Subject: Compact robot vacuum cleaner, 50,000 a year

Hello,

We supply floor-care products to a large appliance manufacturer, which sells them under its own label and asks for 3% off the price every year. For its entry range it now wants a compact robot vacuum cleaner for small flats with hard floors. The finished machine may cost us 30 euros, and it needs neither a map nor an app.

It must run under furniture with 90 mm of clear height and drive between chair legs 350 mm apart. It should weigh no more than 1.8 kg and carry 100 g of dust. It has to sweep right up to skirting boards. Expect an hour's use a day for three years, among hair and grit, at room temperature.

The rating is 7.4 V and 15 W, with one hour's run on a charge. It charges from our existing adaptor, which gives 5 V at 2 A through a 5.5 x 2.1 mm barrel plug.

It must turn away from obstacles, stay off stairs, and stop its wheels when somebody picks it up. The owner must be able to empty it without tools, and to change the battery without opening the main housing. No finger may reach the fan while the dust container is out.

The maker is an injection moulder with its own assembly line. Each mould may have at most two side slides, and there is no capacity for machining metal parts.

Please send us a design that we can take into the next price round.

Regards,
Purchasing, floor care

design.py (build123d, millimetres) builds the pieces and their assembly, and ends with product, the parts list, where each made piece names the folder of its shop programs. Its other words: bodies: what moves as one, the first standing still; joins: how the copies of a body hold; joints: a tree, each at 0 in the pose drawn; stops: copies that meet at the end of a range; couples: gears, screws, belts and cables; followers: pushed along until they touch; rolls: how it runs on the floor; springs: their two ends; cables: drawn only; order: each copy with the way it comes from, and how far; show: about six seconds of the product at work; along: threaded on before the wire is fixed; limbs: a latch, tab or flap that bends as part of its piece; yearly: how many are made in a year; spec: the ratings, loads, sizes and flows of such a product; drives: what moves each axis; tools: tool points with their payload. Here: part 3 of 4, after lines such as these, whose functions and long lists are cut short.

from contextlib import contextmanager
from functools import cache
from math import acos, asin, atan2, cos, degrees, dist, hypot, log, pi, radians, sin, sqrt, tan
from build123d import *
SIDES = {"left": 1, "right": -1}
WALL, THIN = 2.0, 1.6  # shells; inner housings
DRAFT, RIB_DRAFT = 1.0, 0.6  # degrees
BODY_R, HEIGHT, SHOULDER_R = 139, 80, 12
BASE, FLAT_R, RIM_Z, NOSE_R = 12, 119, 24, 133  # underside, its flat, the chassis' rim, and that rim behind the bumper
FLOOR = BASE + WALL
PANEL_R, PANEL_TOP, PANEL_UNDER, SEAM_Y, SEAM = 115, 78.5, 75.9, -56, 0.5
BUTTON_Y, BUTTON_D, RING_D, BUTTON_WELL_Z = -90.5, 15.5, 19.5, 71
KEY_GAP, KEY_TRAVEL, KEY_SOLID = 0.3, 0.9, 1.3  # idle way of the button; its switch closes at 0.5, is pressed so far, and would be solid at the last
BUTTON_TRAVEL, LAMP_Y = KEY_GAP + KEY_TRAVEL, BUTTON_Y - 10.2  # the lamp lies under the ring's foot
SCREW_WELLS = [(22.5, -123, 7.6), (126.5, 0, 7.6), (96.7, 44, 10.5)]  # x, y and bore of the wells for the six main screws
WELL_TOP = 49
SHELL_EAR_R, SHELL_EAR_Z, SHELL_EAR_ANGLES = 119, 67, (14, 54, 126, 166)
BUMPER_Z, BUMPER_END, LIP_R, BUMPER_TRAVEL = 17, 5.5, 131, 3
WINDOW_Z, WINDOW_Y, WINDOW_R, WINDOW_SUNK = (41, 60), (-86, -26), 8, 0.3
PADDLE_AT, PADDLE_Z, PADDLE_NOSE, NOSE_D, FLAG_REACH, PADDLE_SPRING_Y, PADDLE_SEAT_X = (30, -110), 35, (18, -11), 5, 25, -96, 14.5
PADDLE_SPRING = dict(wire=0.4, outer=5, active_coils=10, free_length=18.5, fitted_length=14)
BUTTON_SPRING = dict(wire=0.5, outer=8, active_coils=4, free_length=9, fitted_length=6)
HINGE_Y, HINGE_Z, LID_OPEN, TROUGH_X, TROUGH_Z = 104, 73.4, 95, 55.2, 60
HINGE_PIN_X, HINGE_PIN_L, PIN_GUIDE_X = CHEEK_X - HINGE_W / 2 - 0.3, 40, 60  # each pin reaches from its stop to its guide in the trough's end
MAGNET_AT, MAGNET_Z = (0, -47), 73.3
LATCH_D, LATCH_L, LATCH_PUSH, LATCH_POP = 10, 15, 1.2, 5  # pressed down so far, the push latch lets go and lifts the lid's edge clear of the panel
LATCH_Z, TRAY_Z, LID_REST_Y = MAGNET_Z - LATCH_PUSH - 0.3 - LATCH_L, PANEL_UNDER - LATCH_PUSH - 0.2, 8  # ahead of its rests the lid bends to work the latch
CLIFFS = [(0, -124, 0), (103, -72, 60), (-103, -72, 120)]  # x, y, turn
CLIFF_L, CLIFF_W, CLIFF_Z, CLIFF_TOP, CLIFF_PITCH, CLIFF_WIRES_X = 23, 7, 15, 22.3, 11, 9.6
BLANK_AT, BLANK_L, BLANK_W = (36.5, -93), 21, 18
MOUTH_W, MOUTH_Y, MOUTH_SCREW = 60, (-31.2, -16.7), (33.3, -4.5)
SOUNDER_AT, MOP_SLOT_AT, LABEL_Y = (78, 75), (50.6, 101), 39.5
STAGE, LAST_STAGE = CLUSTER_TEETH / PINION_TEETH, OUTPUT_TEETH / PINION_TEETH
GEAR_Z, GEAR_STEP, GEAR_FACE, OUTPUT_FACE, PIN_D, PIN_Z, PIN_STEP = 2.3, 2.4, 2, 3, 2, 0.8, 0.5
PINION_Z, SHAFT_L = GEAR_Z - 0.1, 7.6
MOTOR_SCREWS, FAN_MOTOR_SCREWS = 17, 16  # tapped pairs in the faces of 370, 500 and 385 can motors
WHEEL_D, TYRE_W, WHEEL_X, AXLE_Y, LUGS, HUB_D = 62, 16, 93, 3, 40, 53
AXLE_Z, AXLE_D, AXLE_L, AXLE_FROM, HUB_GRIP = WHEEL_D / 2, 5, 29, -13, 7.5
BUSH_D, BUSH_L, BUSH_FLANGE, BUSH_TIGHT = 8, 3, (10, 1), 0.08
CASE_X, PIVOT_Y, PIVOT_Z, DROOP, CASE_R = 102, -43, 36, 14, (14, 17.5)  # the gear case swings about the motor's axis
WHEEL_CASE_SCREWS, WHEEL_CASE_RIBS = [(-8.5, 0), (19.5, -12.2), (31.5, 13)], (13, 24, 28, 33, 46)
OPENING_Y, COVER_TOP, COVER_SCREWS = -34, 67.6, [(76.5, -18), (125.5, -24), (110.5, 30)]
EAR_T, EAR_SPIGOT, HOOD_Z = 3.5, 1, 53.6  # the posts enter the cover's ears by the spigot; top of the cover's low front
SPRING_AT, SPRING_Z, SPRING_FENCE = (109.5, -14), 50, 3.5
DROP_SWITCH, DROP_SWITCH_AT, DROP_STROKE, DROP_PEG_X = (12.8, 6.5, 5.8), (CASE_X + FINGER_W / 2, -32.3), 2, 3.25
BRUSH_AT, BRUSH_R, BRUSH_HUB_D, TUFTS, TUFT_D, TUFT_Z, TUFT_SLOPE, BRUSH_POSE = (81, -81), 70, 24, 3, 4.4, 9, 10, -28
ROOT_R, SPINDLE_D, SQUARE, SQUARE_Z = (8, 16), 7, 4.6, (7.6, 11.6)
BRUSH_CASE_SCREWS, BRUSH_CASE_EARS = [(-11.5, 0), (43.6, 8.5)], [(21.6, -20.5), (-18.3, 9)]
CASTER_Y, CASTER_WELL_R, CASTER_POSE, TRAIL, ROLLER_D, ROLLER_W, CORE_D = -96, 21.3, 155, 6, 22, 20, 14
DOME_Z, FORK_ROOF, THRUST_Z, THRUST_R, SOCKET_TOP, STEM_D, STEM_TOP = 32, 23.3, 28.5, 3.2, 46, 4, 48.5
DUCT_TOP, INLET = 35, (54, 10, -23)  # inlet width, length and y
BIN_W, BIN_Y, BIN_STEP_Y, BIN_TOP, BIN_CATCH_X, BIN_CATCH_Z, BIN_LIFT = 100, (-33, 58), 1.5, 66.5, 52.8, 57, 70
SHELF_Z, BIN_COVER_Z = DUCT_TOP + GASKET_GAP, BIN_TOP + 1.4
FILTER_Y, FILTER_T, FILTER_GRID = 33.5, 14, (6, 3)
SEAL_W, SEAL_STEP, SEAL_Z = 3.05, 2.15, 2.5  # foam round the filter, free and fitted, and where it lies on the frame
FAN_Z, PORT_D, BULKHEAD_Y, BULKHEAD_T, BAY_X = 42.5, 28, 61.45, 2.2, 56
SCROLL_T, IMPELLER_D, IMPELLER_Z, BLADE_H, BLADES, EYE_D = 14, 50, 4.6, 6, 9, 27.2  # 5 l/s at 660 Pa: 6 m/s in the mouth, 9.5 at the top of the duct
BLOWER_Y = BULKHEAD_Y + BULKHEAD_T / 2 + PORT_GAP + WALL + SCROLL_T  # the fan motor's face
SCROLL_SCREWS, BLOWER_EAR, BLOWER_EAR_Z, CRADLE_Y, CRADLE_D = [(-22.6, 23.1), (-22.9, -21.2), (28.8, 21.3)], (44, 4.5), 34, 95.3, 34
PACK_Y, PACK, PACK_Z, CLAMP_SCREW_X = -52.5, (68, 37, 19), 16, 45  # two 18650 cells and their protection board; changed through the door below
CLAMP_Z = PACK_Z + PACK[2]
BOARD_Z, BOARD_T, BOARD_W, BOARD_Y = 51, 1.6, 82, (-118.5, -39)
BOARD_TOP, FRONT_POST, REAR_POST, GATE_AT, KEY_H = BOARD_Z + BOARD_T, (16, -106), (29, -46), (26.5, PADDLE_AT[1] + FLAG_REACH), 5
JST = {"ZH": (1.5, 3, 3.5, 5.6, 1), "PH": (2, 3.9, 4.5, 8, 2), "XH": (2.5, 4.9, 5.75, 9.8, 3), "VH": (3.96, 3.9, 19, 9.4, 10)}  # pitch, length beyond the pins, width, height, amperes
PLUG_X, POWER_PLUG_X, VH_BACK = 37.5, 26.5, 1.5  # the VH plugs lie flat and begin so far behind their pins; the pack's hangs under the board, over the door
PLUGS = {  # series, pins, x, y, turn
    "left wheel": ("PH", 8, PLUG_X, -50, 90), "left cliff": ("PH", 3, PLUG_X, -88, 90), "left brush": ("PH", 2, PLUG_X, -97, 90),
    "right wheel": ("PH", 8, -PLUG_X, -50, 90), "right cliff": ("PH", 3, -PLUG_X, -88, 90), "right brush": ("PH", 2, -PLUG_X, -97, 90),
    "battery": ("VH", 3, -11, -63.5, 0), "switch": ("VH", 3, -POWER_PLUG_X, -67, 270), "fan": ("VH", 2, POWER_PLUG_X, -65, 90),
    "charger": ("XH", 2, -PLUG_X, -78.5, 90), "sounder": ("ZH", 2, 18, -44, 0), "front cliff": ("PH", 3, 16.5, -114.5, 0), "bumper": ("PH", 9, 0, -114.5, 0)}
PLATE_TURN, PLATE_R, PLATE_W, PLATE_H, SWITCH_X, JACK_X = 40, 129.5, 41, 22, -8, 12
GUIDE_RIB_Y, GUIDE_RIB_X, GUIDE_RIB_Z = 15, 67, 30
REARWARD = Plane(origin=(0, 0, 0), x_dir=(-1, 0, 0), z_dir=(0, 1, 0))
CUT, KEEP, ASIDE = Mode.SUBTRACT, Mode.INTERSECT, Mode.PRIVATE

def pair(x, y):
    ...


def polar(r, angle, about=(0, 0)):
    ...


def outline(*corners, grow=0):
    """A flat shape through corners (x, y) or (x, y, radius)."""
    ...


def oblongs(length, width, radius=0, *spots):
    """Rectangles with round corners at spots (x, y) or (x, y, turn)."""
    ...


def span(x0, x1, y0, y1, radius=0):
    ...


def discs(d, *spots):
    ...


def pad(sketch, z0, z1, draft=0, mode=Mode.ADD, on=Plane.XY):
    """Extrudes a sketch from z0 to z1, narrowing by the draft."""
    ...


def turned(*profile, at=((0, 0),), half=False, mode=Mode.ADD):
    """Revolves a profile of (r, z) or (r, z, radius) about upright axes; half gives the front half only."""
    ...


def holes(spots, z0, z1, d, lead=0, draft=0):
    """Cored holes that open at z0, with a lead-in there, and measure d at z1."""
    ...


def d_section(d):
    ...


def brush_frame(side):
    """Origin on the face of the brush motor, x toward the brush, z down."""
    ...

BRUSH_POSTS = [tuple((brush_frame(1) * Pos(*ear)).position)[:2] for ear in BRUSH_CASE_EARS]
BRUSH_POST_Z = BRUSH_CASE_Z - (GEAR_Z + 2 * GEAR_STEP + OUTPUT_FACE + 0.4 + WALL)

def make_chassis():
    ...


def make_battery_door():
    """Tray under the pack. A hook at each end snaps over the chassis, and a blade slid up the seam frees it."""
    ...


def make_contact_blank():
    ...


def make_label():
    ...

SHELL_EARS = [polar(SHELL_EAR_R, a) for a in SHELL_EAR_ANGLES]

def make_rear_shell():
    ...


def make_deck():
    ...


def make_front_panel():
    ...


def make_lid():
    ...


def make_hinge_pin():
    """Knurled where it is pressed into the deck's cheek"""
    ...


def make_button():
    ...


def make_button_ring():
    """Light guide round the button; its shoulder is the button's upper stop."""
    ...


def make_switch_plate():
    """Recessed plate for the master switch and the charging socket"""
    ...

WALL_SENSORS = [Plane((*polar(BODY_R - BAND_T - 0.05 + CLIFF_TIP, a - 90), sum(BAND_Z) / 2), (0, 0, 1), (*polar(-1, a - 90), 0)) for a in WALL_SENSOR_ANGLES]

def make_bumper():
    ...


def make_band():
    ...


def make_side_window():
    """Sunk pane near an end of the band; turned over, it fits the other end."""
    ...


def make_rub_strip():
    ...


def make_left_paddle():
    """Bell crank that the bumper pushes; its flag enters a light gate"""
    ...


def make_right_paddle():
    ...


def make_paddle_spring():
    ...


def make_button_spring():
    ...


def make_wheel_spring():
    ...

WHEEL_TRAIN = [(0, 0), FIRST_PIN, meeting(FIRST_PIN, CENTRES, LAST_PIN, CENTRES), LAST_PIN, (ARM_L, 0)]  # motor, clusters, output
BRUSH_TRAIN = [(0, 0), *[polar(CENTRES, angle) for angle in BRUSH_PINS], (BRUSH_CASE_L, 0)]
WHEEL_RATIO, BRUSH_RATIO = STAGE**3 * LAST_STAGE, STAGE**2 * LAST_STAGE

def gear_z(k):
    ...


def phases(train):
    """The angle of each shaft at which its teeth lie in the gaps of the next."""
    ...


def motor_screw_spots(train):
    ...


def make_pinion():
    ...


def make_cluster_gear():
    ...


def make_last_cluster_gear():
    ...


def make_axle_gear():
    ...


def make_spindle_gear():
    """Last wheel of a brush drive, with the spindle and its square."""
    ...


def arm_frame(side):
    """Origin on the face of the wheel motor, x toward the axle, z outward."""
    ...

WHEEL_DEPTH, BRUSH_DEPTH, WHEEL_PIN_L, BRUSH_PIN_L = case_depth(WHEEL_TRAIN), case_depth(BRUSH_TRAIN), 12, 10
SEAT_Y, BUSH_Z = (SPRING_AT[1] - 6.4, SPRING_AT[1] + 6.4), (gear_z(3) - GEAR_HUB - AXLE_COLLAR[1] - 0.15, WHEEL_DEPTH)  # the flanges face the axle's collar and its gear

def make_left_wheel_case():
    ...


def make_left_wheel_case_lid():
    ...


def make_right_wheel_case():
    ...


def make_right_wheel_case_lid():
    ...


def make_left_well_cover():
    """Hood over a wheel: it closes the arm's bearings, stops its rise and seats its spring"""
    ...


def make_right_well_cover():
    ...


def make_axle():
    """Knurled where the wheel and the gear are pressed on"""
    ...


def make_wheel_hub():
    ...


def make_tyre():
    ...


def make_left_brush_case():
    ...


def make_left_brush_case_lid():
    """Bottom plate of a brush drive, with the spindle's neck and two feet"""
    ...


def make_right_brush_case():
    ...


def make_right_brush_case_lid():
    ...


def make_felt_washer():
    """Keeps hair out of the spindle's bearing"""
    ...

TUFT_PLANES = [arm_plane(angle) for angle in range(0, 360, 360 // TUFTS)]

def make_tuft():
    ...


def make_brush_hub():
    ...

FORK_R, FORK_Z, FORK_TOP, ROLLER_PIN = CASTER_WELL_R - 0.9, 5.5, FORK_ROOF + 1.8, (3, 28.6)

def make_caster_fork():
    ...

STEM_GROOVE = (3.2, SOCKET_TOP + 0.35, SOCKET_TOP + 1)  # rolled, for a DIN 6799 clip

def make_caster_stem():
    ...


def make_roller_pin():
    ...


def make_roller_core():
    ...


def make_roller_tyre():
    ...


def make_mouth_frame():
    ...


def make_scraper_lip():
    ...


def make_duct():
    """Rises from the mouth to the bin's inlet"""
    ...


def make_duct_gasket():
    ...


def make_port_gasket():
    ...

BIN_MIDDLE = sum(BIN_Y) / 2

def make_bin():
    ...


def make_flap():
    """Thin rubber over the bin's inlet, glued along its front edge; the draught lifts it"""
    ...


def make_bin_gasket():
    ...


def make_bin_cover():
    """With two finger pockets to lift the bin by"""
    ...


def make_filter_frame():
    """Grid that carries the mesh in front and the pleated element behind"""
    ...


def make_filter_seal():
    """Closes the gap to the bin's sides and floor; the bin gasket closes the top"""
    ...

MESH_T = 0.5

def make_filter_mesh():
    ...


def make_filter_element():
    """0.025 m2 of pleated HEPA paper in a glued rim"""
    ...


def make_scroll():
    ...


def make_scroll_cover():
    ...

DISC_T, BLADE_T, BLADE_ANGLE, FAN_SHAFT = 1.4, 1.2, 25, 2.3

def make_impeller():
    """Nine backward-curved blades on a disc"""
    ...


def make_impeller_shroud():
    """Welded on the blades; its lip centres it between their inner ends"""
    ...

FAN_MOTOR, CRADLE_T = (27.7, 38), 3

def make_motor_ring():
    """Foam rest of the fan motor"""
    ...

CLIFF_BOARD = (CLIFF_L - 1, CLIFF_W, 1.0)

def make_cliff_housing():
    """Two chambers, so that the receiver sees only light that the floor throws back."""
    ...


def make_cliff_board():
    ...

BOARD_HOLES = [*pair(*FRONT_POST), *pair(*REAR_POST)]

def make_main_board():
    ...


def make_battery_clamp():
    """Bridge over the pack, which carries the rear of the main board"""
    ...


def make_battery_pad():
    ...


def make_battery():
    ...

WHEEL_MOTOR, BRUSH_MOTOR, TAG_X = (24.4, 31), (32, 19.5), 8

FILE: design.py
def can(size, pilot, bore, screws, thread):
    """A can motor: its face on z = 0, the shaft toward +z, solder tags at the back."""
    r, length = size[0] / 2, size[1]
    turned((bore / 2 + 0.02, 1.5), (pilot / 2, 1.5), (pilot / 2, 0), (r, 0, 0.8), (r, -length, 0.5), (3, -length), (3, -length - 1), (bore / 2 + 0.02, -length - 1))
    holes(pair(screws / 2, 0), 0, -4, thread)
    pad(oblongs(1.2, 2.4, 0, *pair(TAG_X, 0)), -length, -length - 2.5)


def shaft(d, back, flat, tip):
    pad(discs(d), back, flat)
    pad(d_section(d), flat, tip)


ENCODER_Z, ENCODER_SOCKET = -WHEEL_MOTOR[1] - 2.4, (11.2, 0, -WHEEL_MOTOR[1] - 6)

def make_wheel_motor():
    with BuildPart() as motor:
        can(WHEEL_MOTOR, 6.2, PIN_D, MOTOR_SCREWS, 2)
        pad(discs(WHEEL_MOTOR[0] - 1), ENCODER_Z, ENCODER_Z - 1.2)  # encoder board with its light gate and socket
        holes([(0, 0)], ENCODER_Z, ENCODER_Z - 1.2, 4)
        pad(oblongs(2, 4, 0, (-8.2, 0), (-3.3, 0)), ENCODER_Z - 1, ENCODER_Z - 4.5)
        pad(span(ENCODER_SOCKET[0] - 3.6, ENCODER_SOCKET[0], -4.5, 4.5, 0.4), ENCODER_Z - 1, ENCODER_SOCKET[2] - 2.2)
    return motor.part


def make_wheel_motor_rotor():
    with BuildPart() as rotor:
        shaft(PIN_D, ENCODER_Z - 6.5, PINION_Z + 0.4, SHAFT_L)
        pad(discs(13.4), ENCODER_Z - 5, ENCODER_Z - 6.2)  # finned cap
        pad(oblongs(1, 2, 0, *[(*polar(5.8, a), a) for a in range(0, 360, 45)]), ENCODER_Z - 5, ENCODER_Z - 2)
    return rotor.part


def make_brush_motor():
    with BuildPart() as motor:
        can(BRUSH_MOTOR, 6.2, PIN_D, MOTOR_SCREWS, 2)
    return motor.part


def make_brush_motor_rotor():
    with BuildPart() as rotor:
        shaft(PIN_D, -BRUSH_MOTOR[1] - 0.5, PINION_Z + 0.4, SHAFT_L)
    return rotor.part


def make_fan_motor():
    with BuildPart() as motor:
        can(FAN_MOTOR, 10, FAN_SHAFT, FAN_MOTOR_SCREWS, 2.5)
    return motor.part


def make_fan_motor_rotor():
    with BuildPart() as rotor:
        shaft(FAN_SHAFT, -FAN_MOTOR[1] - 0.5, IMPELLER_Z - 1.2, IMPELLER_Z + DISC_T + 5)
    return rotor.part


def make_sounder():
    with BuildPart() as sounder:
        turned((0, 0.6), (8.5, 0.6), (8.5, 0), (10, 0), (10, 2), (6, 3), (6, 4.5), (0, 4.5))
    return sounder.part


def make_light_gate():
    with BuildPart() as gate:
        pad(oblongs(6.2, 13.9), 0, -10.3)
        pad(oblongs(7, 5), -2.8, -11, 0, CUT)
    return gate.part


def make_key_switch():
    with BuildPart() as switch:
        pad(oblongs(6, 6, 0.3), 0, 3.5)
        holes([(0, 0)], 3.5, 2.5 - KEY_SOLID, 3.6)
    return switch.part


def make_key_plunger():
    with BuildPart() as plunger:
        pad(discs(3.5), 2.5, KEY_H)
    return plunger.part


def make_drop_switch():
    (length, width, height), face = DROP_SWITCH, -DROP_SWITCH[1] / 2
    with BuildPart() as switch:
        pad(oblongs(length, width, 0.4), 0, height)
        holes(pair(DROP_PEG_X, 0), 0, height, PIN_D + 0.1)
        pad(discs(2.1, (0, height / 2)), face, face + 2 * DROP_STROKE + 0.2, 0, CUT, REARWARD)
    return switch.part


def make_drop_plunger():
    face = -DROP_SWITCH[1] / 2
    with BuildPart() as plunger:
        pad(discs(2, (0, DROP_SWITCH[2] / 2)), face - DROP_STROKE, face + DROP_STROKE, on=REARWARD)
    return plunger.part


def make_lid_latch():
    with BuildPart() as latch:
        turned((0, 0), (LATCH_D / 2 - 0.4, 0), (LATCH_D / 2, 0.4), (LATCH_D / 2, LATCH_L), (0, LATCH_L))
        holes([(0, 0)], LATCH_L, 3, 7.1)
    return latch.part


def make_latch_plunger():
    with BuildPart() as plunger:
        pad(discs(7), 3.3 + LATCH_PUSH, MAGNET_Z - LATCH_Z)
    return plunger.part


@cache
def connector(series, pins):
    """A JST header with its keyed plug; the VH plug enters from the side, under a latch."""
    pitch, ends, width, height, _ = JST[series]
    length = pitch * (pins - 1) + ends
    with BuildPart() as unit:
        if series == "VH":
            pad(span(-length / 2, length / 2, VH_BACK - width, VH_BACK), 0, height - 2)
            pad(span(-2.2, 2.2, VH_BACK - width + 2, -3), height - 2, height)
        else:
            pad(oblongs(length, width), 0, height - 2)
            pad(oblongs(length - 1, width - 1.1), height - 2, height - 0.8)
            pad(oblongs(length - 0.1, width - 0.7), height - 0.8, height)
    return unit.part


def pan_screw(d, length, head, height, point):
    """Pan head with a cross recess; the head bears on z = 0."""
    with BuildPart() as screw:
        turned((0, -length), (d * (0.1 if point > d / 2 else 0.38), -length), (d / 2, point - length), (d / 2, 0), (head / 2, 0), (head / 2, height, height * 0.55), (0, height))
        for size in ((head * 0.55, d * 0.25), (d * 0.25, head * 0.55)):
            pad(oblongs(*size), height, height * 0.4, 8, CUT)
    return screw.part


def tapping_screw(d, length):
    return pan_screw(d, length, round(1.9 * d, 1), 0.83 * d, 0.8 * d)


def dowel(d, length):
    with BuildPart() as pin:
        pad(discs(d), 0, length)
        chamfer(pin.edges().filter_by(GeomType.CIRCLE), d / 10)
    return pin.part


def make_axle_bush():
    with BuildPart() as bush:
        (flange, thick), bore, r = BUSH_FLANGE, AXLE_D / 2, BUSH_D / 2
        turned((bore + 0.2, 0), (flange / 2, 0), (flange / 2, thick), (r, thick), (r, BUSH_L - 0.3), (r - 0.3, BUSH_L), (bore + 0.2, BUSH_L), (bore, BUSH_L - 0.2), (bore, 0.2))
    return bush.part


def make_magnet():
    with BuildPart() as magnet:
        pad(discs(6), 0, 3)
        chamfer(magnet.edges().filter_by(GeomType.CIRCLE), 0.15)
    return magnet.part


def make_clip():
    with BuildPart() as clip:
        pad(discs(7), 0, 0.6)
        holes([(0, 0)], 0, 0.6, STEM_GROOVE[0])
        pad(outline((0, -1.3), (4, -1.7), (4, 1.7), (0, 1.3)), 0, 0.6, 0, CUT)
    return clip.part


def make_master_switch():
    with BuildPart() as switch:
        pad(oblongs(21, 15), 0, 2)
        pad(oblongs(19, 12.7), 0, -11)
        pad(outline((-8.3, 2), (8.3, 2), (8.3, 5.1), (0, 3.1), (-8.3, 3.1)), -5, 5, on=REARWARD)
        pad(oblongs(0.8, 4.8, 0, *pair(3.5, 0)), -11, -17.1)
        pad(outline((-9.5, -6), (9.5, -6), (10.1, -WALL), (-10.1, -WALL)), -2, 2, on=REARWARD)  # its sprung ears
    return switch.part


def make_charging_socket():
    with BuildPart() as socket:
        turned((0, -13), (3.25, -13), (3.25, -8), (4, -8), (4, 0), (5, 0), (5, 2), (2.85, 2), (2.85, -7), (1.05, -7), (1.05, 1), (0, 1))
    return socket.part


def make_socket_nut():
    with BuildPart() as nut:
        with BuildSketch():
            RegularPolygon(13 / 2, 6, major_radius=False)
            Circle(4, mode=CUT)
        extrude(amount=4)
    return nut.part


# ---------------------------------------------------------------- places

def upright(x, y, z, turn=0):
    return Location((x, y, z), (0, 0, turn))


def flipped(x, y, z):
    return Location((x, y, z), (180, 0, 0))


def across(x, y, z, side=1):
    """A piece whose axis runs across the robot, toward that side."""
    return Plane((x, y, z), (0, 1, 0), (side, 0, 0)).location


def drive_place(frame, side, spot, z=0, turn=0):
    """A place in a gear case; the right cases are the left ones mirrored."""
    return frame(side) * Location((spot[0], side * spot[1], z), (0, 0, side * turn))


def gear_places(frame, train, k):
    """Shaft k of a train, left and right: 0 is the motor's."""
    z = gear_z(k - 1) if k else PINION_Z
    return [drive_place(frame, side, train[k], z, phases(train)[k]) for side in SIDES.values()]


def case_places(frame, spots, z=0, turn=0):
    return [drive_place(frame, side, spot, z, turn) for side in SIDES.values() for spot in spots]


def pin_places(frame, train):
    return [drive_place(frame, side, pin, PIN_Z + k * PIN_STEP) for side in SIDES.values() for k, pin in enumerate(train[1:-1])]


def motor_places(frame, train):
    return case_places(frame, [(0, 0)], 0, degrees(atan2(train[1][1], train[1][0])) + 90)


def rotor_places(frame, train):
    return case_places(frame, [(0, 0)], 0, phases(train)[0])


def brush_place(side):
    return upright(side * BRUSH_AT[0], BRUSH_AT[1], 0, 90 - side * (90 - BRUSH_POSE))


def plug_place(name):
    x, y, turn = PLUGS[name][2:]
    return upright(x, y, BOARD_Z, turn) * Rot(0, 180, 0) if name == "battery" else upright(x, y, BOARD_TOP, turn)


def plug_places(*kind):
    return [plug_place(name) for name, plug in PLUGS.items() if plug[:2] == kind]


def leaning(y):
    """On a drafted wall across the air path, facing forward."""
    return Pos(0, y, FAN_Z) * Rot(90 - RIB_DRAFT, 0, 0)


CASTER = upright(0, CASTER_Y, 0, CASTER_POSE)
ROLLER = CASTER * across(0, TRAIL, ROLLER_D / 2)
BLOWER = Plane.XZ.offset(-BLOWER_Y).location * Pos(0, FAN_Z, 0)
FILTER = Pos(0, 0, FLOOR + THIN) * REARWARD.offset(FILTER_Y).location
PLATE = Rot(0, 0, PLATE_TURN) * Pos(0, 0, RIM_Z + PLATE_H / 2) * REARWARD.offset(PLATE_R).location
WHEELS = [across(side * WHEEL_X, AXLE_Y, AXLE_Z, side) for side in SIDES.values()]

if __name__ == "__main__":
    screw_2_2, screw_2_6, long_screw_2_6, screw_2_9 = tapping_screw(2.2, 8), tapping_screw(2.6, 8), tapping_screw(2.6, 10), tapping_screw(2.9, 9.5)
    motor_screw, fan_screw = pan_screw(2, 4, 4, 1.6, 0.24), pan_screw(2.5, 5, 5, 2.1, 0.3)
    wheel_pin, brush_pin, hinge_pin = dowel(PIN_D, WHEEL_PIN_L), dowel(PIN_D, BRUSH_PIN_L), make_hinge_pin()
    blank, cliff_board, axle, felt = make_contact_blank(), make_cliff_board(), make_axle(), make_felt_washer()
    wheel_motor, wheel_rotor, brush_motor, brush_rotor = make_wheel_motor(), make_wheel_motor_rotor(), make_brush_motor(), make_brush_motor_rotor()
    wheel_spring, paddle_spring, port_gasket, gate = make_wheel_spring(), make_paddle_spring(), make_port_gasket(), make_light_gate()
    drop_switch, drop_plunger, bush, home = make_drop_switch(), make_drop_plunger(), make_axle_bush(), Location()

    assembly = Compound(children=[
        home * make_chassis(),  # Chassis-1
        home * make_rear_shell(),  # Rear shell-1
        home * make_deck(),  # Deck-1
        home * make_front_panel(),  # Front panel-1
        home * make_lid(),  # Lid-1
        home * make_bumper(),  # Bumper-1
        home * make_band(),  # Band-1
        *[place * make_side_window() for place in (home, Pos(0, 0, sum(WINDOW_Z)) * Rot(0, 180, 0))],  # Side window
        home * make_rub_strip(),  # Rub strip-1
        upright(0, BUTTON_Y, 0) * make_button(),  # Button-1
        upright(0, BUTTON_Y, 0) * make_button_ring(),  # Button ring-1
        upright(0, BUTTON_Y, BUTTON_WELL_Z) * make_button_spring(),  # Button spring-1
        *[across(side * HINGE_PIN_X, HINGE_Y, HINGE_Z, side) * hinge_pin for side in SIDES.values()],  # Hinge pin
        upright(*MAGNET_AT, MAGNET_Z) * make_magnet(),  # Magnet-1
        upright(*MAGNET_AT, LATCH_Z) * make_lid_latch(),  # Lid latch-1
        upright(*MAGNET_AT, LATCH_Z) * make_latch_plunger(),  # Latch plunger-1
        home * make_battery_door(),  # Battery door-1
        *[upright(*spot, FLOOR) * blank for spot in pair(*BLANK_AT)],  # Contact blank
        upright(0, LABEL_Y, BASE - 0.2) * make_label(),  # Label-1
        upright(*PADDLE_AT, PADDLE_Z) * make_left_paddle(),  # Left paddle-1
        upright(-PADDLE_AT[0], PADDLE_AT[1], PADDLE_Z) * make_right_paddle(),  # Right paddle-1
        *[across(side * PADDLE_SEAT_X, PADDLE_SPRING_Y, PADDLE_Z, side) * paddle_spring for side in SIDES.values()],  # Paddle spring
        # wheel modules
        arm_frame(1) * make_left_wheel_case(),  # Left wheel case-1
        arm_frame(-1) * make_right_wheel_case(),  # Right wheel case-1
        arm_frame(1) * make_left_wheel_case_lid(),  # Left wheel case lid-1
        arm_frame(-1) * make_right_wheel_case_lid(),  # Right wheel case lid-1
        home * make_left_well_cover(),  # Left well cover-1
        home * make_right_well_cover(),  # Right well cover-1
        *[place * wheel_motor for place in motor_places(arm_frame, WHEEL_TRAIN)],  # Wheel motor
        *[place * wheel_rotor for place in rotor_places(arm_frame, WHEEL_TRAIN)],  # Wheel motor rotor
        *[place * wheel_pin for place in pin_places(arm_frame, WHEEL_TRAIN)],  # Wheel gear pin
        *[place * make_axle_gear() for place in gear_places(arm_frame, WHEEL_TRAIN, 4)],  # Axle gear
        *[place * axle for place in case_places(arm_frame, WHEEL_TRAIN[-1:], AXLE_FROM)],  # Axle
        *[place * Rot(turn, 0, 0) * bush for z, turn in zip(BUSH_Z, (180, 0)) for place in case_places(arm_frame, WHEEL_TRAIN[-1:], z)],  # Axle bush
        *[place * make_wheel_hub() for place in WHEELS],  # Wheel hub
        *[place * make_tyre() for place in WHEELS],  # Tyre
        *[upright(*spot, SPRING_Z) * wheel_spring for spot in pair(*SPRING_AT)],  # Wheel spring
        *[upright(*spot, HOOD_Z) * drop_switch for spot in pair(*DROP_SWITCH_AT)],  # Drop switch
        *[upright(*spot, HOOD_Z) * drop_plunger for spot in pair(*DROP_SWITCH_AT)],  # Drop plunger
        # brush drives
        brush_frame(1) * make_left_brush_case(),  # Left brush case-1
        brush_frame(-1) * make_right_brush_case(),  # Right brush case-1
        brush_frame(1) * make_left_brush_case_lid(),  # Left brush case lid-1
        brush_frame(-1) * make_right_brush_case_lid(),  # Right brush case lid-1
        *[place * brush_motor for place in motor_places(brush_frame, BRUSH_TRAIN)],  # Brush motor
        *[place * brush_rotor for place in rotor_places(brush_frame, BRUSH_TRAIN)],  # Brush motor rotor
        *[place * brush_pin for place in pin_places(brush_frame, BRUSH_TRAIN)],  # Brush gear pin
        *[place * make_spindle_gear() for place in gear_places(brush_frame, BRUSH_TRAIN, 3)],  # Spindle gear
        *[upright(*spot, FLOOR) * felt for spot in pair(*BRUSH_AT)],  # Felt washer
        *[brush_place(side) * make_brush_hub() for side in SIDES.values()],  # Brush hub
        *[brush_place(side) * plane.location * make_tuft() for side in SIDES.values() for plane in TUFT_PLANES],  # Tuft
        # gears that all four drives share: the wheels' first, then the brushes'
        *[place * make_pinion() for place in gear_places(arm_frame, WHEEL_TRAIN, 0) + gear_places(brush_frame, BRUSH_TRAIN, 0)],  # Pinion
        *[place * make_cluster_gear() for place in gear_places(arm_frame, WHEEL_TRAIN, 1) + gear_places(arm_frame, WHEEL_TRAIN, 2) + gear_places(brush_frame, BRUSH_TRAIN, 1)],  # Cluster gear
        *[place * make_last_cluster_gear() for place in gear_places(arm_frame, WHEEL_TRAIN, 3) + gear_places(brush_frame, BRUSH_TRAIN, 2)],  # Last cluster gear
        *[place * motor_screw for frame, train in ((arm_frame, WHEEL_TRAIN), (brush_frame, BRUSH_TRAIN)) for place in case_places(frame, motor_screw_spots(train), WALL)],  # Motor screw
        *[place * screw_2_2 for place in case_places(arm_frame, WHEEL_CASE_SCREWS, WHEEL_DEPTH + 1)],  # Case screw
        *[place * screw_2_2 for place in case_places(brush_frame, BRUSH_CASE_SCREWS, BRUSH_DEPTH + 1)],  # Case screw
        *[BLOWER * Pos(*spot, SCROLL_T + 1) * screw_2_2 for spot in SCROLL_SCREWS],  # Case screw
        # caster
        CASTER * make_caster_fork(),  # Caster fork-1
        CASTER * make_caster_stem(),  # Caster stem-1
        CASTER * Pos(0, 0, STEM_GROOVE[1]) * make_clip(),  # Stem clip-1
        ROLLER * Pos(0, 0, -ROLLER_PIN[1] / 2) * make_roller_pin(),  # Roller pin-1
        ROLLER * make_roller_core(),  # Roller core-1
        ROLLER * make_roller_tyre(),  # Roller tyre-1
        # air path
        home * make_mouth_frame(),  # Mouth frame-1
        home * make_scraper_lip(),  # Scraper lip-1
        home * make_duct(),  # Duct-1
        upright(0, 0, DUCT_TOP) * make_duct_gasket(),  # Duct gasket-1
        home * make_bin(),  # Bin-1
        upright(0, 0, SHELF_Z + THIN) * make_flap(),  # Flap-1
        home * make_bin_cover(),  # Bin cover-1
        upright(0, 0, BIN_COVER_Z - WALL) * make_bin_gasket(),  # Bin gasket-1
        FILTER * make_filter_frame(),  # Filter frame-1
        FILTER * Pos(0, 0, -MESH_T) * make_filter_mesh(),  # Filter mesh-1
        FILTER * Pos(0, 0, 1.5) * make_filter_element(),  # Filter element-1
        FILTER * Pos(0, 0, SEAL_Z) * make_filter_seal(),  # Filter seal-1
        leaning(BULKHEAD_Y - BULKHEAD_T / 2) * port_gasket,  # Port gasket-1
        BLOWER * Pos(0, 0, SCROLL_T + WALL) * port_gasket,  # Port gasket-2
        BLOWER * make_scroll(),  # Scroll-1
        BLOWER * Pos(0, 0, SCROLL_T) * make_scroll_cover(),  # Scroll cover-1
        BLOWER * Pos(0, 0, IMPELLER_Z) * make_impeller(),  # Impeller-1
        BLOWER * Pos(0, 0, IMPELLER_Z + DISC_T + BLADE_H) * make_impeller_shroud(),  # Impeller shroud-1
        BLOWER * make_fan_motor(),  # Fan motor-1
        BLOWER * make_fan_motor_rotor(),  # Fan motor rotor-1
        *[BLOWER * Pos(*spot, WALL) * fan_screw for spot in pair(FAN_MOTOR_SCREWS / 2, 0)],  # Fan motor screw
        BLOWER * Pos(0, 0, BLOWER_Y - CRADLE_Y - CRADLE_T / 2) * make_motor_ring(),  # Motor ring-1
        # electrics
        upright(0, PACK_Y, FLOOR) * make_battery_pad(),  # Battery pad-1
        upright(0, PACK_Y, PACK_Z + PACK[2] / 2) * make_battery(),  # Battery-1
        upright(0, 0, CLAMP_Z) * make_battery_clamp(),  # Battery clamp-1
        upright(0, 0, BOARD_Z) * make_main_board(),  # Main board-1
        *[upright(*spot, BOARD_Z) * gate for spot in pair(*GATE_AT)],  # Light gate
        upright(0, BUTTON_Y, BOARD_TOP) * make_key_switch(),  # Key switch-1
        upright(0, BUTTON_Y, BOARD_TOP) * make_key_plunger(),  # Key plunger-1
        *[place * connector("ZH", 2) for place in plug_places("ZH", 2)],  # ZH connector 2 way
        *[place * connector("PH", 2) for place in plug_places("PH", 2)],  # PH connector 2 way
        *[place * connector("PH", 3) for place in plug_places("PH", 3)],  # PH connector 3 way
        *[place * connector("PH", 8) for place in plug_places("PH", 8)],  # PH connector 8 way
        *[place * connector("PH", 9) for place in plug_places("PH", 9)],  # PH connector 9 way
        *[place * connector("XH", 2) for place in plug_places("XH", 2)],  # XH connector 2 way
        *[place * connector("VH", 2) for place in plug_places("VH", 2)],  # VH connector 2 way
        *[place * connector("VH", 3) for place in plug_places("VH", 3)],  # VH connector 3 way
        *[upright(x, y, 0, turn) * make_cliff_housing() for x, y, turn in CLIFFS],  # Cliff housing
        *[upright(x, y, CLIFF_TOP, turn) * cliff_board for x, y, turn in CLIFFS],  # Cliff board
        *[plane.location * make_cliff_housing() for plane in WALL_SENSORS],  # Wall sensor housing
        *[plane.location * Pos(0, 0, CLIFF_TOP) * cliff_board for plane in WALL_SENSORS],  # Wall sensor board
        upright(*SOUNDER_AT, FLOOR) * make_sounder(),  # Sounder-1
        PLATE * make_switch_plate(),  # Switch plate-1
        PLATE * Pos(SWITCH_X, 0, WALL) * make_master_switch(),  # Master switch-1
        PLATE * Pos(JACK_X, 0, WALL) * make_charging_socket(),  # Charging socket-1
        PLATE * Pos(JACK_X, 0, -4) * make_socket_nut(),  # Socket nut-1
        # screws into the chassis and the deck
        *[flipped(*spot, WELL_TOP - WALL) * screw_2_9 for x, y, _ in SCREW_WELLS for spot in pair(x, y)],  # Main screw
        *[flipped(*spot, SHELL_EAR_Z - WALL) * screw_2_6 for spot in SHELL_EARS],  # Shell screw
        *[flipped(*spot, BASE - 1) * long_screw_2_6 for spot in pair(*MOUTH_SCREW)],  # Mouth screw
        *[upright(side * x, y, PIVOT_Z + EAR_T) * long_screw_2_6 for side in SIDES.values() for x, y in COVER_SCREWS],  # Cover screw
        *[upright(side * x, y, BRUSH_POST_Z + WALL) * screw_2_6 for side in SIDES.values() for x, y in BRUSH_POSTS],  # Brush drive screw
        *[flipped(*spot, SQUARE_Z[0] - 1.5) * screw_2_6 for spot in pair(*BRUSH_AT)],  # Brush screw
        *[upright(*spot, BLOWER_EAR_Z + WALL) * screw_2_6 for spot in pair(BLOWER_EAR[0], BLOWER_Y + BLOWER_EAR[1])],  # Blower screw
        *[upright(*spot, CLAMP_Z + WALL) * screw_2_6 for spot in pair(CLAMP_SCREW_X, PACK_Y)],  # Clamp screw
        *[upright(*spot, BOARD_TOP) * screw_2_6 for spot in BOARD_HOLES],  # Board screw
    ])


# ---------------------------------------------------------------- product

WHITE, GLOSS, BLACK, GREY, NATURAL = "#e4e2ee plastic", "#e6e4e2 plastic", "black plastic", "#8a8c96 plastic", "#f1eee2 plastic"
MADE = {
    ("ABS", WHITE): ["Chassis", "Rear shell", "Bumper", "Battery door", "Contact blank", "Mouth frame", "Caster fork"],
    ("ABS", GLOSS): ["Front panel", "Lid"],
    ("ABS", "#26262b plastic"): ["Deck", "Switch plate", "Duct", "Battery clamp", "Filter frame"],
    ("ABS", BLACK): ["Left wheel case", "Right wheel case", "Left wheel case lid", "Right wheel case lid", "Left well cover", "Right well cover", "Cliff housing"],
    ("ABS", GREY): ["Scroll", "Scroll cover"],
    ("ABS", NATURAL): ["Impeller", "Impeller shroud"],
    ("ABS", "clear"): ["Bin", "Bin cover"],
    ("ABS", "chrome"): ["Button"],
    ("PC", "#060608 plastic"): ["Band", "Side window"],  # a grade that passes infrared
    ("acrylic", "#1c1c22 plastic"): ["Button ring"],
    ("acetal (POM)", NATURAL): ["Cluster gear", "Axle gear", "Spindle gear"],
    ("acetal (POM)", BLACK): ["Left paddle", "Right paddle"],  # opaque to the gates' infrared
    ("PA6", BLACK): ["Wheel hub", "Left brush case", "Right brush case", "Left brush case lid", "Right brush case lid"],
    ("PA6", NATURAL): ["Pinion", "Last cluster gear"],
    ("acetal (POM)", "#c4c4c8 plastic"): ["Roller core"],
    ("PP", "#70727e plastic"): ["Brush hub"],
    ("TPE", "black rubber"): ["Tyre", "Roller tyre", "Scraper lip"],
    ("TPE", "#777b96 plastic"): ["Rub strip"],
    ("foam", "black rubber"): ["Duct gasket", "Port gasket", "Bin gasket", "Filter seal", "Battery pad", "Motor ring"],  # gaskets: soft polyurethane, 4 kPa at 40% squeeze
    ("felt", "grey felt"): ["Felt washer"],
    ("fabric", "white fabric"): ["Filter mesh"],
    ("rubber", "black rubber"): ["Flap"],
    ("PET", "#c4c2c0 plastic"): ["Label"],
    ("cold-heading steel C10C", "zinc steel"): ["Axle", "Caster stem", "Roller pin", "Hinge pin"],
    ("stainless steel 304", "stainless steel"): ["Wheel spring", "Paddle spring", "Button spring"],
    ("FR4", "green"): ["Main board"],
    ("FR4", "black"): ["Cliff board"],
}
pieces = {name: {"folder": name.lower().replace(" ", "_"), "material": material, "finish": finish} for (material, finish), names in MADE.items() for name in names}
pieces |= {"Wall sensor housing": pieces["Cliff housing"], "Wall sensor board": pieces["Cliff board"]}


def unit(name, finish, material, grams, **more):
    return {"bought": name, "finish": finish, "material": material, "grams": grams, **more}


def motor_parts(piece, name, grams, spacing, thread, pitch):
    tapped = [{"male": False, "d": thread, "pitch": pitch, "from": [x, y, 0], "to": [x, y, -4]} for x, y in pair(spacing / 2, 0)]
    return {piece: unit(name, "zinc steel", "steel", grams[0], threads=tapped), piece + " rotor": unit(name, "steel", "steel", grams[1])}


KEY_SWITCH = "long-travel tactile switch 6 x 6 x 5 with a rubber dome, 1.3 mm stroke, 12 V 50 mA"
DETECTOR = "detector switch 12.8 x 6.5 x 5.8 with leads, 2 mm stroke, 0.4 N, 5 V 10 mA"
PUSH_LATCH = "magnetic push-push latch 10 x 15 in an ABS body, 5 mm stroke, 3 N"
PLUG_KINDS = {f"{series} connector {pins} way": (series, pins) for series, pins, *_ in PLUGS.values()}
pieces |= {
    **motor_parts("Wheel motor", "DC motor RK-370 7.4 V 1 W, 6800 rpm, 0.8 mN m rated, with optical encoder", (52, 2), MOTOR_SCREWS, 2, 0.4),
    **motor_parts("Brush motor", "DC motor RF-500 7.4 V 0.6 W, 4800 rpm anticlockwise from the shaft's end, 0.8 mN m rated", (44, 0.7), MOTOR_SCREWS, 2, 0.4),
    **motor_parts("Fan motor", "DC motor RS-385 7.4 V 9 W, 16000 rpm, 4 mN m rated", (68, 1.6), FAN_MOTOR_SCREWS, 2.5, 0.45),
    "Battery": unit("lithium-ion battery pack 2S 18650, 7.4 V 2600 mAh, with protection board and thermistor", "#2a5fc0 plastic", "PVC", 98),
    "Axle bush": unit("oil-impregnated sintered bronze flanged bush 5 x 8 x 3, flange 10 x 1", "bronze", "sintered bronze", 0.8),
    "Tuft": unit("tuft of nylon bristles 0.2 x 62", "black plastic", "PA6", 0.7, flexible=True),
    "Filter element": unit("pleated HEPA filter element 89 x 45 x 12", "white paper", "paper", 9),
    "Sounder": unit("speaker 20 mm, 32 ohm 0.5 W", BLACK, "ABS", 2.5),
    "Light gate": unit("slotted optical switch ITR9608", BLACK, "PC", 0.8),
    "Key switch": unit(KEY_SWITCH, BLACK, "PA6", 0.25),
    "Key plunger": unit(KEY_SWITCH, BLACK, "PA6", 0.05),
    "Drop switch": unit(DETECTOR, BLACK, "PA6", 0.6),
    "Drop plunger": unit(DETECTOR, NATURAL, "acetal (POM)", 0.02),
    "Lid latch": unit(PUSH_LATCH, BLACK, "ABS", 1.2),
    "Latch plunger": unit(PUSH_LATCH, BLACK, "acetal (POM)", 1),
    **{name: unit(f"JST {series} {pins}-way header with keyed plug, {JST[series][-1]} A", NATURAL, "PA6", round(0.08 * JST[series][0] * pins, 2)) for name, (series, pins) in PLUG_KINDS.items()},
    **{name: {"bought": standard} for standard, names in {
        "SWITCH rocker": ["Master switch"], "JACK 5.5x2.1": ["Charging socket"], "ISO4035 M8x1": ["Socket nut"], "MAGNET 6x3": ["Magnet"], "DIN6799 3.2": ["Stem clip"],
        "ISO2338 2x10": ["Brush gear pin"], "ISO2338 2x12": ["Wheel gear pin"],
        "ISO7045 M2x4": ["Motor screw"], "ISO7045 M2.5x5": ["Fan motor screw"],  # both with a locking patch
        "TAPPING 2.2x8": ["Case screw"], "TAPPING 2.9x9.5": ["Main screw"], "TAPPING 2.6x10": ["Mouth screw", "Cover screw"],
        "TAPPING 2.6x8": ["Shell screw", "Brush drive screw", "Brush screw", "Blower screw", "Clamp screw", "Board screw"]}.items() for name in names},
}

SIDED = [(name, name.title(), side, k) for k, (name, side) in enumerate(SIDES.items(), 1)]  # left, Left, +1, and the number of its copies
ABOVE, BELOW, FRONT, REAR = [0, 0, 1], [0, 0, -1], [0, -1, 0], [0, 1, 0]


def copies(piece, first, last=None):
    return [f"{piece}-{k}" for k in range(first, (last or first) + 1)]


def share(piece, k, count, before=0):
    """The copies of a piece that belong to side k."""
    return copies(piece, before + (k - 1) * count + 1, before + k * count)


def point(place, *local):
    return list((place * Pos(*local or (0, 0, 0))).position)


def heading(place, *local):
    return list(Vector(point(place, *local)) - place.position)

def hinge(name, on, at, axis, **more):
    return {"name": name, "type": "hinge", "on": on, "moves": name, "at": list(at), "axis": list(axis), **more}


def slide(name, at, axis, travel, **more):
    return {"name": name, "type": "slide", "on": "frame", "moves": name, "at": list(at), "axis": axis, "range": [0, travel], **more}


def put(names, way=None, travel=40, **more):
    return {"put": [names] if isinstance(names, str) else names, **({"from": list(way), "travel": travel} if way else {}), **more}


def group(name, *steps):
    return {"group": name, "steps": list(steps)}


TUFT_COPIES = {k: share("Tuft", k, TUFTS) for k in (1, 2)}
CONNECTORS = [copy for name, kind in PLUG_KINDS.items() for copy in copies(name, 1, len(plug_places(*kind)))]
PACK_PLUG = "VH connector 3 way-1"
PADDLE_SWING = degrees(asin((PADDLE_NOSE[1] + BUMPER_TRAVEL) / hypot(*PADDLE_NOSE)) - asin(PADDLE_NOSE[1] / hypot(*PADDLE_NOSE)))

bodies = {
    "frame": ["Chassis-1"],
    "bumper": ["Bumper-1", "Band-1", *copies("Side window", 1, 2), "Rub strip-1", *copies("Wall sensor housing", 1, 3), *copies("Wall sensor board", 1, 3)],
    "lid": ["Lid-1", "Magnet-1"],
    "latch": ["Latch plunger-1"],
    "button": ["Button-1"],
    "key": ["Key plunger-1"],
    "bin": ["Bin-1", "Flap-1", "Bin cover-1", "Bin gasket-1", "Filter frame-1", "Filter mesh-1", "Filter element-1", "Filter seal-1"],
    "fan": ["Impeller-1", "Impeller shroud-1", "Fan motor rotor-1"],
    "caster": ["Caster fork-1", "Caster stem-1", "Stem clip-1", "Roller pin-1"],
    "roller": ["Roller core-1", "Roller tyre-1"],
}
joints = [
    slide("bumper", (0, -BODY_R, HEIGHT / 2), REAR, BUMPER_TRAVEL),  # struck off centre, it also rocks in its slots and trips one gate alone
    hinge("lid", "frame", (0, HINGE_Y, HINGE_Z), (-1, 0, 0), range=[0, LID_OPEN], holds_by="hand"),  # the latch keeps it shut, and open it leans past centre on its stop
    slide("latch", (*MAGNET_AT, LATCH_Z), ABOVE, LATCH_POP),
    slide("button", (0, BUTTON_Y, PANEL_TOP), BELOW, BUTTON_TRAVEL),
    slide("key", (0, BUTTON_Y, BOARD_TOP), BELOW, KEY_TRAVEL),
    slide("bin", (0, BIN_MIDDLE, FAN_Z), ABOVE, BIN_LIFT, comes_out=True, holds_by="hand", after={"lid": LID_OPEN}),  # the shut lid holds it down
    hinge("fan", "frame", (0, BLOWER_Y, FAN_Z), REAR),
    hinge("caster", "frame", (0, CASTER_Y, THRUST_Z), ABOVE),
    hinge("roller", "caster", point(ROLLER), heading(ROLLER, 0, 0, 1)),
]
joins = [
    ["Band-1", "Bumper-1", "glue"], ["Rub strip-1", "Bumper-1", "glue"], ["Label-1", "Chassis-1", "glue"], ["Front panel-1", "Deck-1", "snap"],
    ["Lid latch-1", "Deck-1", "glue"], ["Magnet-1", "Lid-1", "glue"], ["Battery door-1", "Chassis-1", "snap"],
    ["Caster stem-1", "Caster fork-1", "press"], ["Roller pin-1", "Caster fork-1", "snap"], ["Roller tyre-1", "Roller core-1", "overmould"],
    ["Stem clip-1", "Caster stem-1", "snap"],
    ["Duct gasket-1", "Duct-1", "glue"], ["Port gasket-1", "Chassis-1", "glue"], ["Port gasket-2", "Scroll cover-1", "glue"],
    ["Flap-1", "Bin-1", "glue"], ["Bin gasket-1", "Bin cover-1", "glue"], ["Bin cover-1", "Bin-1", "snap"], ["Filter mesh-1", "Filter frame-1", "glue"],
    ["Filter element-1", "Filter frame-1", "glue"], ["Filter seal-1", "Filter frame-1", "glue"],
    ["Impeller-1", "Fan motor rotor-1", "glue"], ["Impeller shroud-1", "Impeller-1", "weld"],
    ["Motor ring-1", "Fan motor-1", "press"],  # foam, stretched over the can
    ["Battery pad-1", "Battery door-1", "glue"], ["Sounder-1", "Chassis-1", "glue"], ["Master switch-1", "Switch plate-1", "snap"],
    *[[part, "Main board-1", "solder"] for part in ["Key switch-1", *copies("Light gate", 1, 2), *CONNECTORS]],
    *[join for k in (1, 2, 3) for join in ([f"Cliff housing-{k}", "Chassis-1", "glue"], [f"Cliff board-{k}", f"Cliff housing-{k}", "glue"])],
    *[join for k in (1, 2, 3) for join in ([f"Wall sensor housing-{k}", "Bumper-1", "glue"], [f"Wall sensor board-{k}", f"Wall sensor housing-{k}", "glue"])],
]
stops = [
    {"joint": "bumper", "at": 0, "between": ["Bumper-1", "Front panel-1"]}, {"joint": "bumper", "at": BUMPER_TRAVEL, "between": ["Bumper-1", "Chassis-1"]},
    {"joint": "lid", "at": 0, "between": ["Lid-1", "Deck-1"]}, {"joint": "lid", "at": LID_OPEN, "between": ["Lid-1", "Deck-1"]},
    {"joint": "button", "at": 0, "between": ["Button-1", "Button ring-1"]}, {"joint": "button", "at": BUTTON_TRAVEL, "between": ["Button-1", "Deck-1"]},
    {"joint": "bin", "at": 0, "between": ["Bin-1", "Chassis-1"]},
]
springs = [{"copy": "Button spring-1", "from": ["frame", [0, BUTTON_Y, BUTTON_WELL_Z]], "to": ["button", [0, BUTTON_Y, BUTTON_WELL_Z + BUTTON_SPRING["fitted_length"]]]}]
followers = [{"joint": "key", "between": ["Key plunger-1", "Button-1"], "toward": -1}, {"joint": "latch", "between": ["Latch plunger-1", "Magnet-1"], "toward": 1}]
drives = [{"joint": "fan", "by": ["Fan motor-1", "Fan motor rotor-1"], "rated": 0.004, "peak": 0.015, "speed": 16000 * 6}]
couples, modules = [], []


def gear_train(drive, on, frame, train, side, axis, gears):
    """Bodies, hinges and couples from a motor's pinion, through the clusters, to the driven joint."""
    names = [f"{drive} motor", *[f"{drive} gear {n}" for n in range(1, len(train) - 1)], drive]
    for n, name in enumerate(names):
        bodies.setdefault(name, []).append(gears[n])
        joints.append(hinge(name, on, point(drive_place(frame, side, train[n])), axis))
    for n in reversed(range(len(names) - 1)):
        couples.append({"follows": names[n], "drive": names[n + 1], "ratio": -(LAST_STAGE if names[n + 1] == drive else STAGE), "between": gears[n:n + 2]})


for name, Name, side, k in SIDED:
    out, inward = [side, 0, 0], [-side, 0, 0]
    # wheel module: 91 to 1 on a sprung arm
    arm, wheel, case, lid, cover = f"{name} arm", f"{name} wheel", f"{Name} wheel case-1", f"{Name} wheel case lid-1", f"{Name} well cover-1"
    motor, gears = [f"Wheel motor-{k}", f"Wheel motor rotor-{k}"], [f"Pinion-{k}", f"Cluster gear-{k}", f"Cluster gear-{k + 2}", f"Last cluster gear-{k}", f"Axle gear-{k}"]
    pins, motor_screws, case_screws = share("Wheel gear pin", k, 3), share("Motor screw", k, 2), share("Case screw", k, 3)
    bushes = [f"Axle bush-{k}", f"Axle bush-{k + 2}"]
    bodies |= {arm: [case, lid, motor[0], *bushes, *pins, *motor_screws, *case_screws], wheel: [f"Axle-{k}", f"Wheel hub-{k}", f"Tyre-{k}"], f"{wheel} motor": [motor[1]]}
    joints.append(hinge(arm, "frame", (side * CASE_X, PIVOT_Y, PIVOT_Z), (-1, 0, 0), range=[0, DROOP], lifted=True))
    gear_train(wheel, arm, arm_frame, WHEEL_TRAIN, side, (1, 0, 0), gears)
    joins += [[gears[0], motor[1], "press"], [gears[-1], f"Axle-{k}", "press"], [f"Wheel hub-{k}", f"Axle-{k}", "press"], [f"Tyre-{k}", f"Wheel hub-{k}", "overmould"]]
    joins += [[bushes[0], case, "press"], [bushes[1], lid, "press"]]
    stops += [{"joint": arm, "at": 0, "between": [case, cover]}, {"joint": arm, "at": DROOP, "between": [case, "Chassis-1"]}]
    seat = (side * SPRING_AT[0], SPRING_AT[1])
    springs.append({"copy": f"Wheel spring-{k}", "from": [arm, [*seat, SPRING_Z]], "to": ["frame", [*seat, COVER_TOP - THIN]]})
    drop, switch = f"{name} drop switch", [f"Drop switch-{k}", f"Drop plunger-{k}"]
    bodies[drop] = switch[1:]
    joints.append(slide(drop, (side * DROP_SWITCH_AT[0], DROP_SWITCH_AT[1], HOOD_Z), REAR, DROP_STROKE))
    followers.append({"joint": drop, "between": [switch[1], case], "toward": -1})
    joins.append([switch[0], cover, "glue"])
    drives.append({"joint": wheel, "by": motor, "rated": 0.05, "peak": 0.15, "speed": round(6800 * 6 / WHEEL_RATIO)})
    modules += [
        group(f"{name} tyre", put(f"Wheel hub-{k}"), put(f"Tyre-{k}", out)),
        group(f"{name} axle", put(f"Axle-{k}"), put(gears[-1], out)),
        group(f"{name} well cover", put(cover), put(switch, ABOVE)),
        group(f"{name} case lid", put(lid), put(bushes[1], inward)),
        group(f"{name} wheel module", put(case), put(bushes[0], out), put(motor, inward), put(motor_screws, out), put(gears[0], out), put(pins, out),
              *[put(gear, out) for gear in gears[1:-1]],
              put(f"@{name} axle", out), put(f"@{name} case lid", out), put(case_screws, out), put(f"@{name} tyre", inward, 60))]
    # side brush: 32 to 1; a positive turn sweeps inward; the spindle's square drives the hub, so its screw bears no torque
    brush, case, lid = f"{name} brush", f"{Name} brush case-1", f"{Name} brush case lid-1"
    motor, gears = [f"Brush motor-{k}", f"Brush motor rotor-{k}"], [f"Pinion-{k + 2}", f"Cluster gear-{k + 4}", f"Last cluster gear-{k + 2}", f"Spindle gear-{k}"]
    bodies |= {brush: [f"Brush hub-{k}", f"Brush screw-{k}", *TUFT_COPIES[k]], f"{brush} motor": [motor[1]]}
    gear_train(brush, "frame", brush_frame, BRUSH_TRAIN, side, (0, 0, -side), gears)
    joins += [[gears[0], motor[1], "press"], *[[f"Brush hub-{k}", tuft, "overmould"] for tuft in TUFT_COPIES[k]]]
    drives.append({"joint": brush, "by": motor, "rated": 0.02, "peak": 0.06, "speed": round(4800 * 6 / BRUSH_RATIO)})
    modules += [
        group(brush, put(TUFT_COPIES[k]), put(f"Brush hub-{k}", ABOVE)),
        group(f"{brush} drive", put(case), put(motor, ABOVE), put(share("Motor screw", k, 2, 4), BELOW), put(gears[0], BELOW), put(share("Brush gear pin", k, 2), BELOW),
              *[put(gear, BELOW) for gear in gears[1:]], put(lid, BELOW), put(share("Case screw", k, 2, 6), BELOW))]
    # bumper paddle
    paddle = f"{name} paddle"
    bodies[paddle] = [f"{Name} paddle-1"]
    joints.append(hinge(paddle, "frame", (side * PADDLE_AT[0], PADDLE_AT[1], PADDLE_Z), (0, 0, side), range=[0, PADDLE_SWING]))
    followers.append({"joint": paddle, "between": [f"{Name} paddle-1", "Bumper-1"], "toward": -1})
    ends = [[side * x, PADDLE_SPRING_Y, PADDLE_Z] for x in (PADDLE_SEAT_X, PADDLE_SEAT_X + PADDLE_SPRING["fitted_length"])]
    springs.append({"copy": f"Paddle spring-{k}", "from": ["frame", ends[0]], "to": [paddle, ends[1]]})
    modules.append(group(paddle, put(f"{Name} paddle-1"), put(f"Paddle spring-{k}", inward)))
    joins += [[f"Contact blank-{k}", "Chassis-1", "glue"], [f"Side window-{k}", "Bumper-1", "glue"], [f"Hinge pin-{k}", "Deck-1", "press"]]

along_roller, outward = heading(ROLLER, 0, 0, 1), heading(PLATE, 0, 0, 1)
order = [
    *modules,
    group("roller", put("Roller core-1"), put("Roller tyre-1", along_roller), put("Roller pin-1", along_roller)),
    group("caster", put("Caster fork-1"), put("Caster stem-1", BELOW), put("@roller", BELOW)),
    group("impeller", put("Impeller-1"), put("Impeller shroud-1", FRONT)),
    group("blower", put("Scroll-1"), put(["Fan motor-1", "Fan motor rotor-1"], REAR), put(copies("Fan motor screw", 1, 2), FRONT), put("@impeller", FRONT),
          put("Scroll cover-1", FRONT),
          put(copies("Case screw", 11, 13), FRONT), put("Port gasket-2", FRONT), put("Motor ring-1", REAR)),
    group("filter", put("Filter frame-1"), put("Filter element-1", REAR), put("Filter seal-1", REAR), put("Filter mesh-1", FRONT)),
    group("bin cover", put("Bin cover-1"), put("Bin gasket-1", BELOW)),
    group("bin", put("Bin-1"), put("Flap-1", ABOVE), put("@filter", ABOVE, 60), put("@bin cover", ABOVE)),
    group("board", put("Main board-1"), put([plug for plug in CONNECTORS if plug != PACK_PLUG], ABOVE), put(["Key switch-1", "Key plunger-1"], ABOVE),
          put([PACK_PLUG, *copies("Light gate", 1, 2)], BELOW)),
    group("switch plate", put("Switch plate-1"), put(["Master switch-1", "Charging socket-1"], outward), put("Socket nut-1", [-v for v in outward])),
    group("bumper", put("Bumper-1"), put("Band-1", FRONT, 130), put("Side window-1", (1, 0, 0)), put("Side window-2", (-1, 0, 0)), put("Rub strip-1", FRONT, 140),
          *[put(f"Wall sensor {part}-{k}", plane.z_dir, 15) for k, plane in enumerate(WALL_SENSORS, 1) for part in ("housing", "board")]),
    group("battery door", put("Battery door-1"), put("Battery pad-1", ABOVE)),
    group("lid", put("Lid-1"), put("Magnet-1", BELOW)),
    group("deck", put("Deck-1"), put(["Lid latch-1", "Latch plunger-1"], ABOVE), put("@lid", ABOVE), put("Hinge pin-1", (1, 0, 0), 60), put("Hinge pin-2", (-1, 0, 0), 60)),
    group("top", put("Rear shell-1"), put("@deck", ABOVE, 60), put(copies("Shell screw", 1, 4), BELOW, 50)),
    put("Chassis-1"), put("Label-1", BELOW), put("@caster", BELOW), put("Stem clip-1", heading(CASTER, -1, 0, 0), 8),
    put([*copies("Contact blank", 1, 2), *copies("Cliff housing", 1, 3), *copies("Felt washer", 1, 2), "Duct-1", "Sounder-1"], ABOVE, 70),
    put([*copies("Cliff board", 1, 3), "Duct gasket-1"], ABOVE, 70), put("Port gasket-1", FRONT, 10),
    put("Scraper lip-1", BELOW), put("Mouth frame-1", BELOW), put(copies("Mouth screw", 1, 2), BELOW),
    *[put(f"@{name} {module}", ABOVE, 70) for module in ("wheel module", "brush drive", "paddle") for name in SIDES],
    # the nest holds both wheels at ride height, so that the springs stand upright; each cover is screwed down while the gripper holds it
    *[step for name, _, _, k in SIDED for step in (put(f"Wheel spring-{k}", ABOVE), put(f"@{name} well cover", ABOVE), put(share("Cover screw", k, 3), ABOVE, 60))],
    put("Battery clamp-1", ABOVE), put("@blower", ABOVE, 70), put("@switch plate", ABOVE, 60),
    put([*copies("Brush drive screw", 1, 4), *copies("Clamp screw", 1, 2), *copies("Blower screw", 1, 2)], ABOVE, 60),
    put("@board", ABOVE), put(copies("Board screw", 1, 4), ABOVE), put("@bin", ABOVE, 70),
    put("@top", ABOVE, 70), put(copies("Main screw", 1, 6), BELOW, 50), put("@bumper", FRONT, 150),
    put("Button spring-1", ABOVE), put("Button-1", ABOVE), put("Button ring-1", ABOVE), put("Front panel-1", ABOVE),
    put("Battery-1", BELOW), put("@battery door", BELOW),
    put("@left brush", BELOW), put("@right brush", BELOW), put(copies("Brush screw", 1, 2), BELOW),
]


def at_plug(name, pin=None):
    """Where a lead leaves its plug."""
    (series, pins, *_), place = PLUGS[name], plug_place(name)
    pitch, _, width, height, _ = JST[series]
    along = 0 if pin is None else (pin - (pins - 1) / 2) * pitch
    if series == "VH":
        return ["frame", point(place, along, VH_BACK - width, 4), heading(place, 0, -1, 0)]
    return ["frame", point(place, along, 0, height), ABOVE]


def from_plug(name, pin=None, rise=6):
    """A lead rises out of its plug and turns toward the nearer side of the robot."""
    start = at_plug(name, pin)
    x, y, top = start[1]
    side = 1 if x >= 0 else -1
    return [start, ["frame", [x + side * rise, y, top + rise], [side, 0, 0]]]


def lead(d, colour, *way):
    return {"d": d, "finish": f"{colour} plastic", "through": [spot if len(spot) == 3 else ["frame", *spot] for spot in way]}


def to_rear(side, lane):
    """One of four lanes between the bin's bay and a wheel well, through the rib's cable way."""
    x = side * (GUIDE_RIB_X - 3 + 2 * lane)
    return [[[x + side * 5, -32, 58], [-0.1 * side, 1, -0.5]], [[x, GUIDE_RIB_Y, GUIDE_RIB_Z - 3], REAR], [[x, 55, GUIDE_RIB_Z - 2], REAR]]


# Rails: pack 7.4 V, 1.8 A running and 5 A at most, through a slow 3 A fuse and the master switch, on 10 A plugs and AWG 20; charger input 5 V 2 A on a 3 A plug, stepped up to 8.4 V;
#   logic 3.3 V, 0.3 A in pulses, from a step-down converter that the charger feeds too, so that the lamp shows the charge with the switch off.
#   The sensors' rail is switched: asleep, the robot takes 0.1 mA.
# Wheel motors (0.15 A, limited to 0.45 A), their encoders and the drop switches: a DRV8847, two timer inputs and two inputs, by the 8-way wheel leads; the bridge brakes by shorting.
# Brush motors (0.1 A, 0.5 A peak) and fan (1.2 A, 4 A peak, on a 10 A plug): each has a logic-level MOSFET, a flywheel diode, a shunt by which the controller stops it when it jams,
#   and a resettable fuse behind that; red and black pairs. Both brush leads are alike, and the board feeds the left one the other way round, so that the two brushes sweep inward.
# Cliff and wall sensors: analogue inputs, by 3-core leads (pulse, ground, signal). Each is read lit and dark, and no difference, as in glare or with a broken lead, counts as a drop.
# Bumper gates and the start and stop key: inputs on the main board. Sounder: a transistor, by its pair.
RIBBON = 1.0  # thickness of the sensors' flat leads
FRONT_PADS = [CLIFF_WIRES_X, CLIFFS[0][1], CLIFF_TOP + CLIFF_BOARD[2]]
cables = [lead(RIBBON, "white", at_plug("front cliff"), [[13.5, -119.3, 66.5], [-0.6, -1, 0]], [[*FRONT_PADS[:2], 60], BELOW], [FRONT_PADS, BELOW])]
WALL_PADS = [["bumper", point(plane.location, CLIFF_WIRES_X, 0, CLIFF_TOP + CLIFF_BOARD[2]), list(-plane.z_dir)] for plane in WALL_SENSORS]
LOOP_Y = BOARD_Y[0] - 3  # the front wall sensor's lead hangs in a loop ahead of the board, so that it is plugged in with the bumper drawn off
cables.append(lead(RIBBON, "grey", at_plug("bumper"), [[-6, -118.5, 66.5], [-1, -0.6, 0]], [[-13, LOOP_Y, 58], BELOW], [[-13, LOOP_Y, 42], BELOW],
                   [[-8.5, LOOP_Y, 37.5], [1, 0, 0]], [[-4, LOOP_Y, 42], ABOVE], [[-3, LOOP_Y, 55], ABOVE], WALL_PADS[0]))
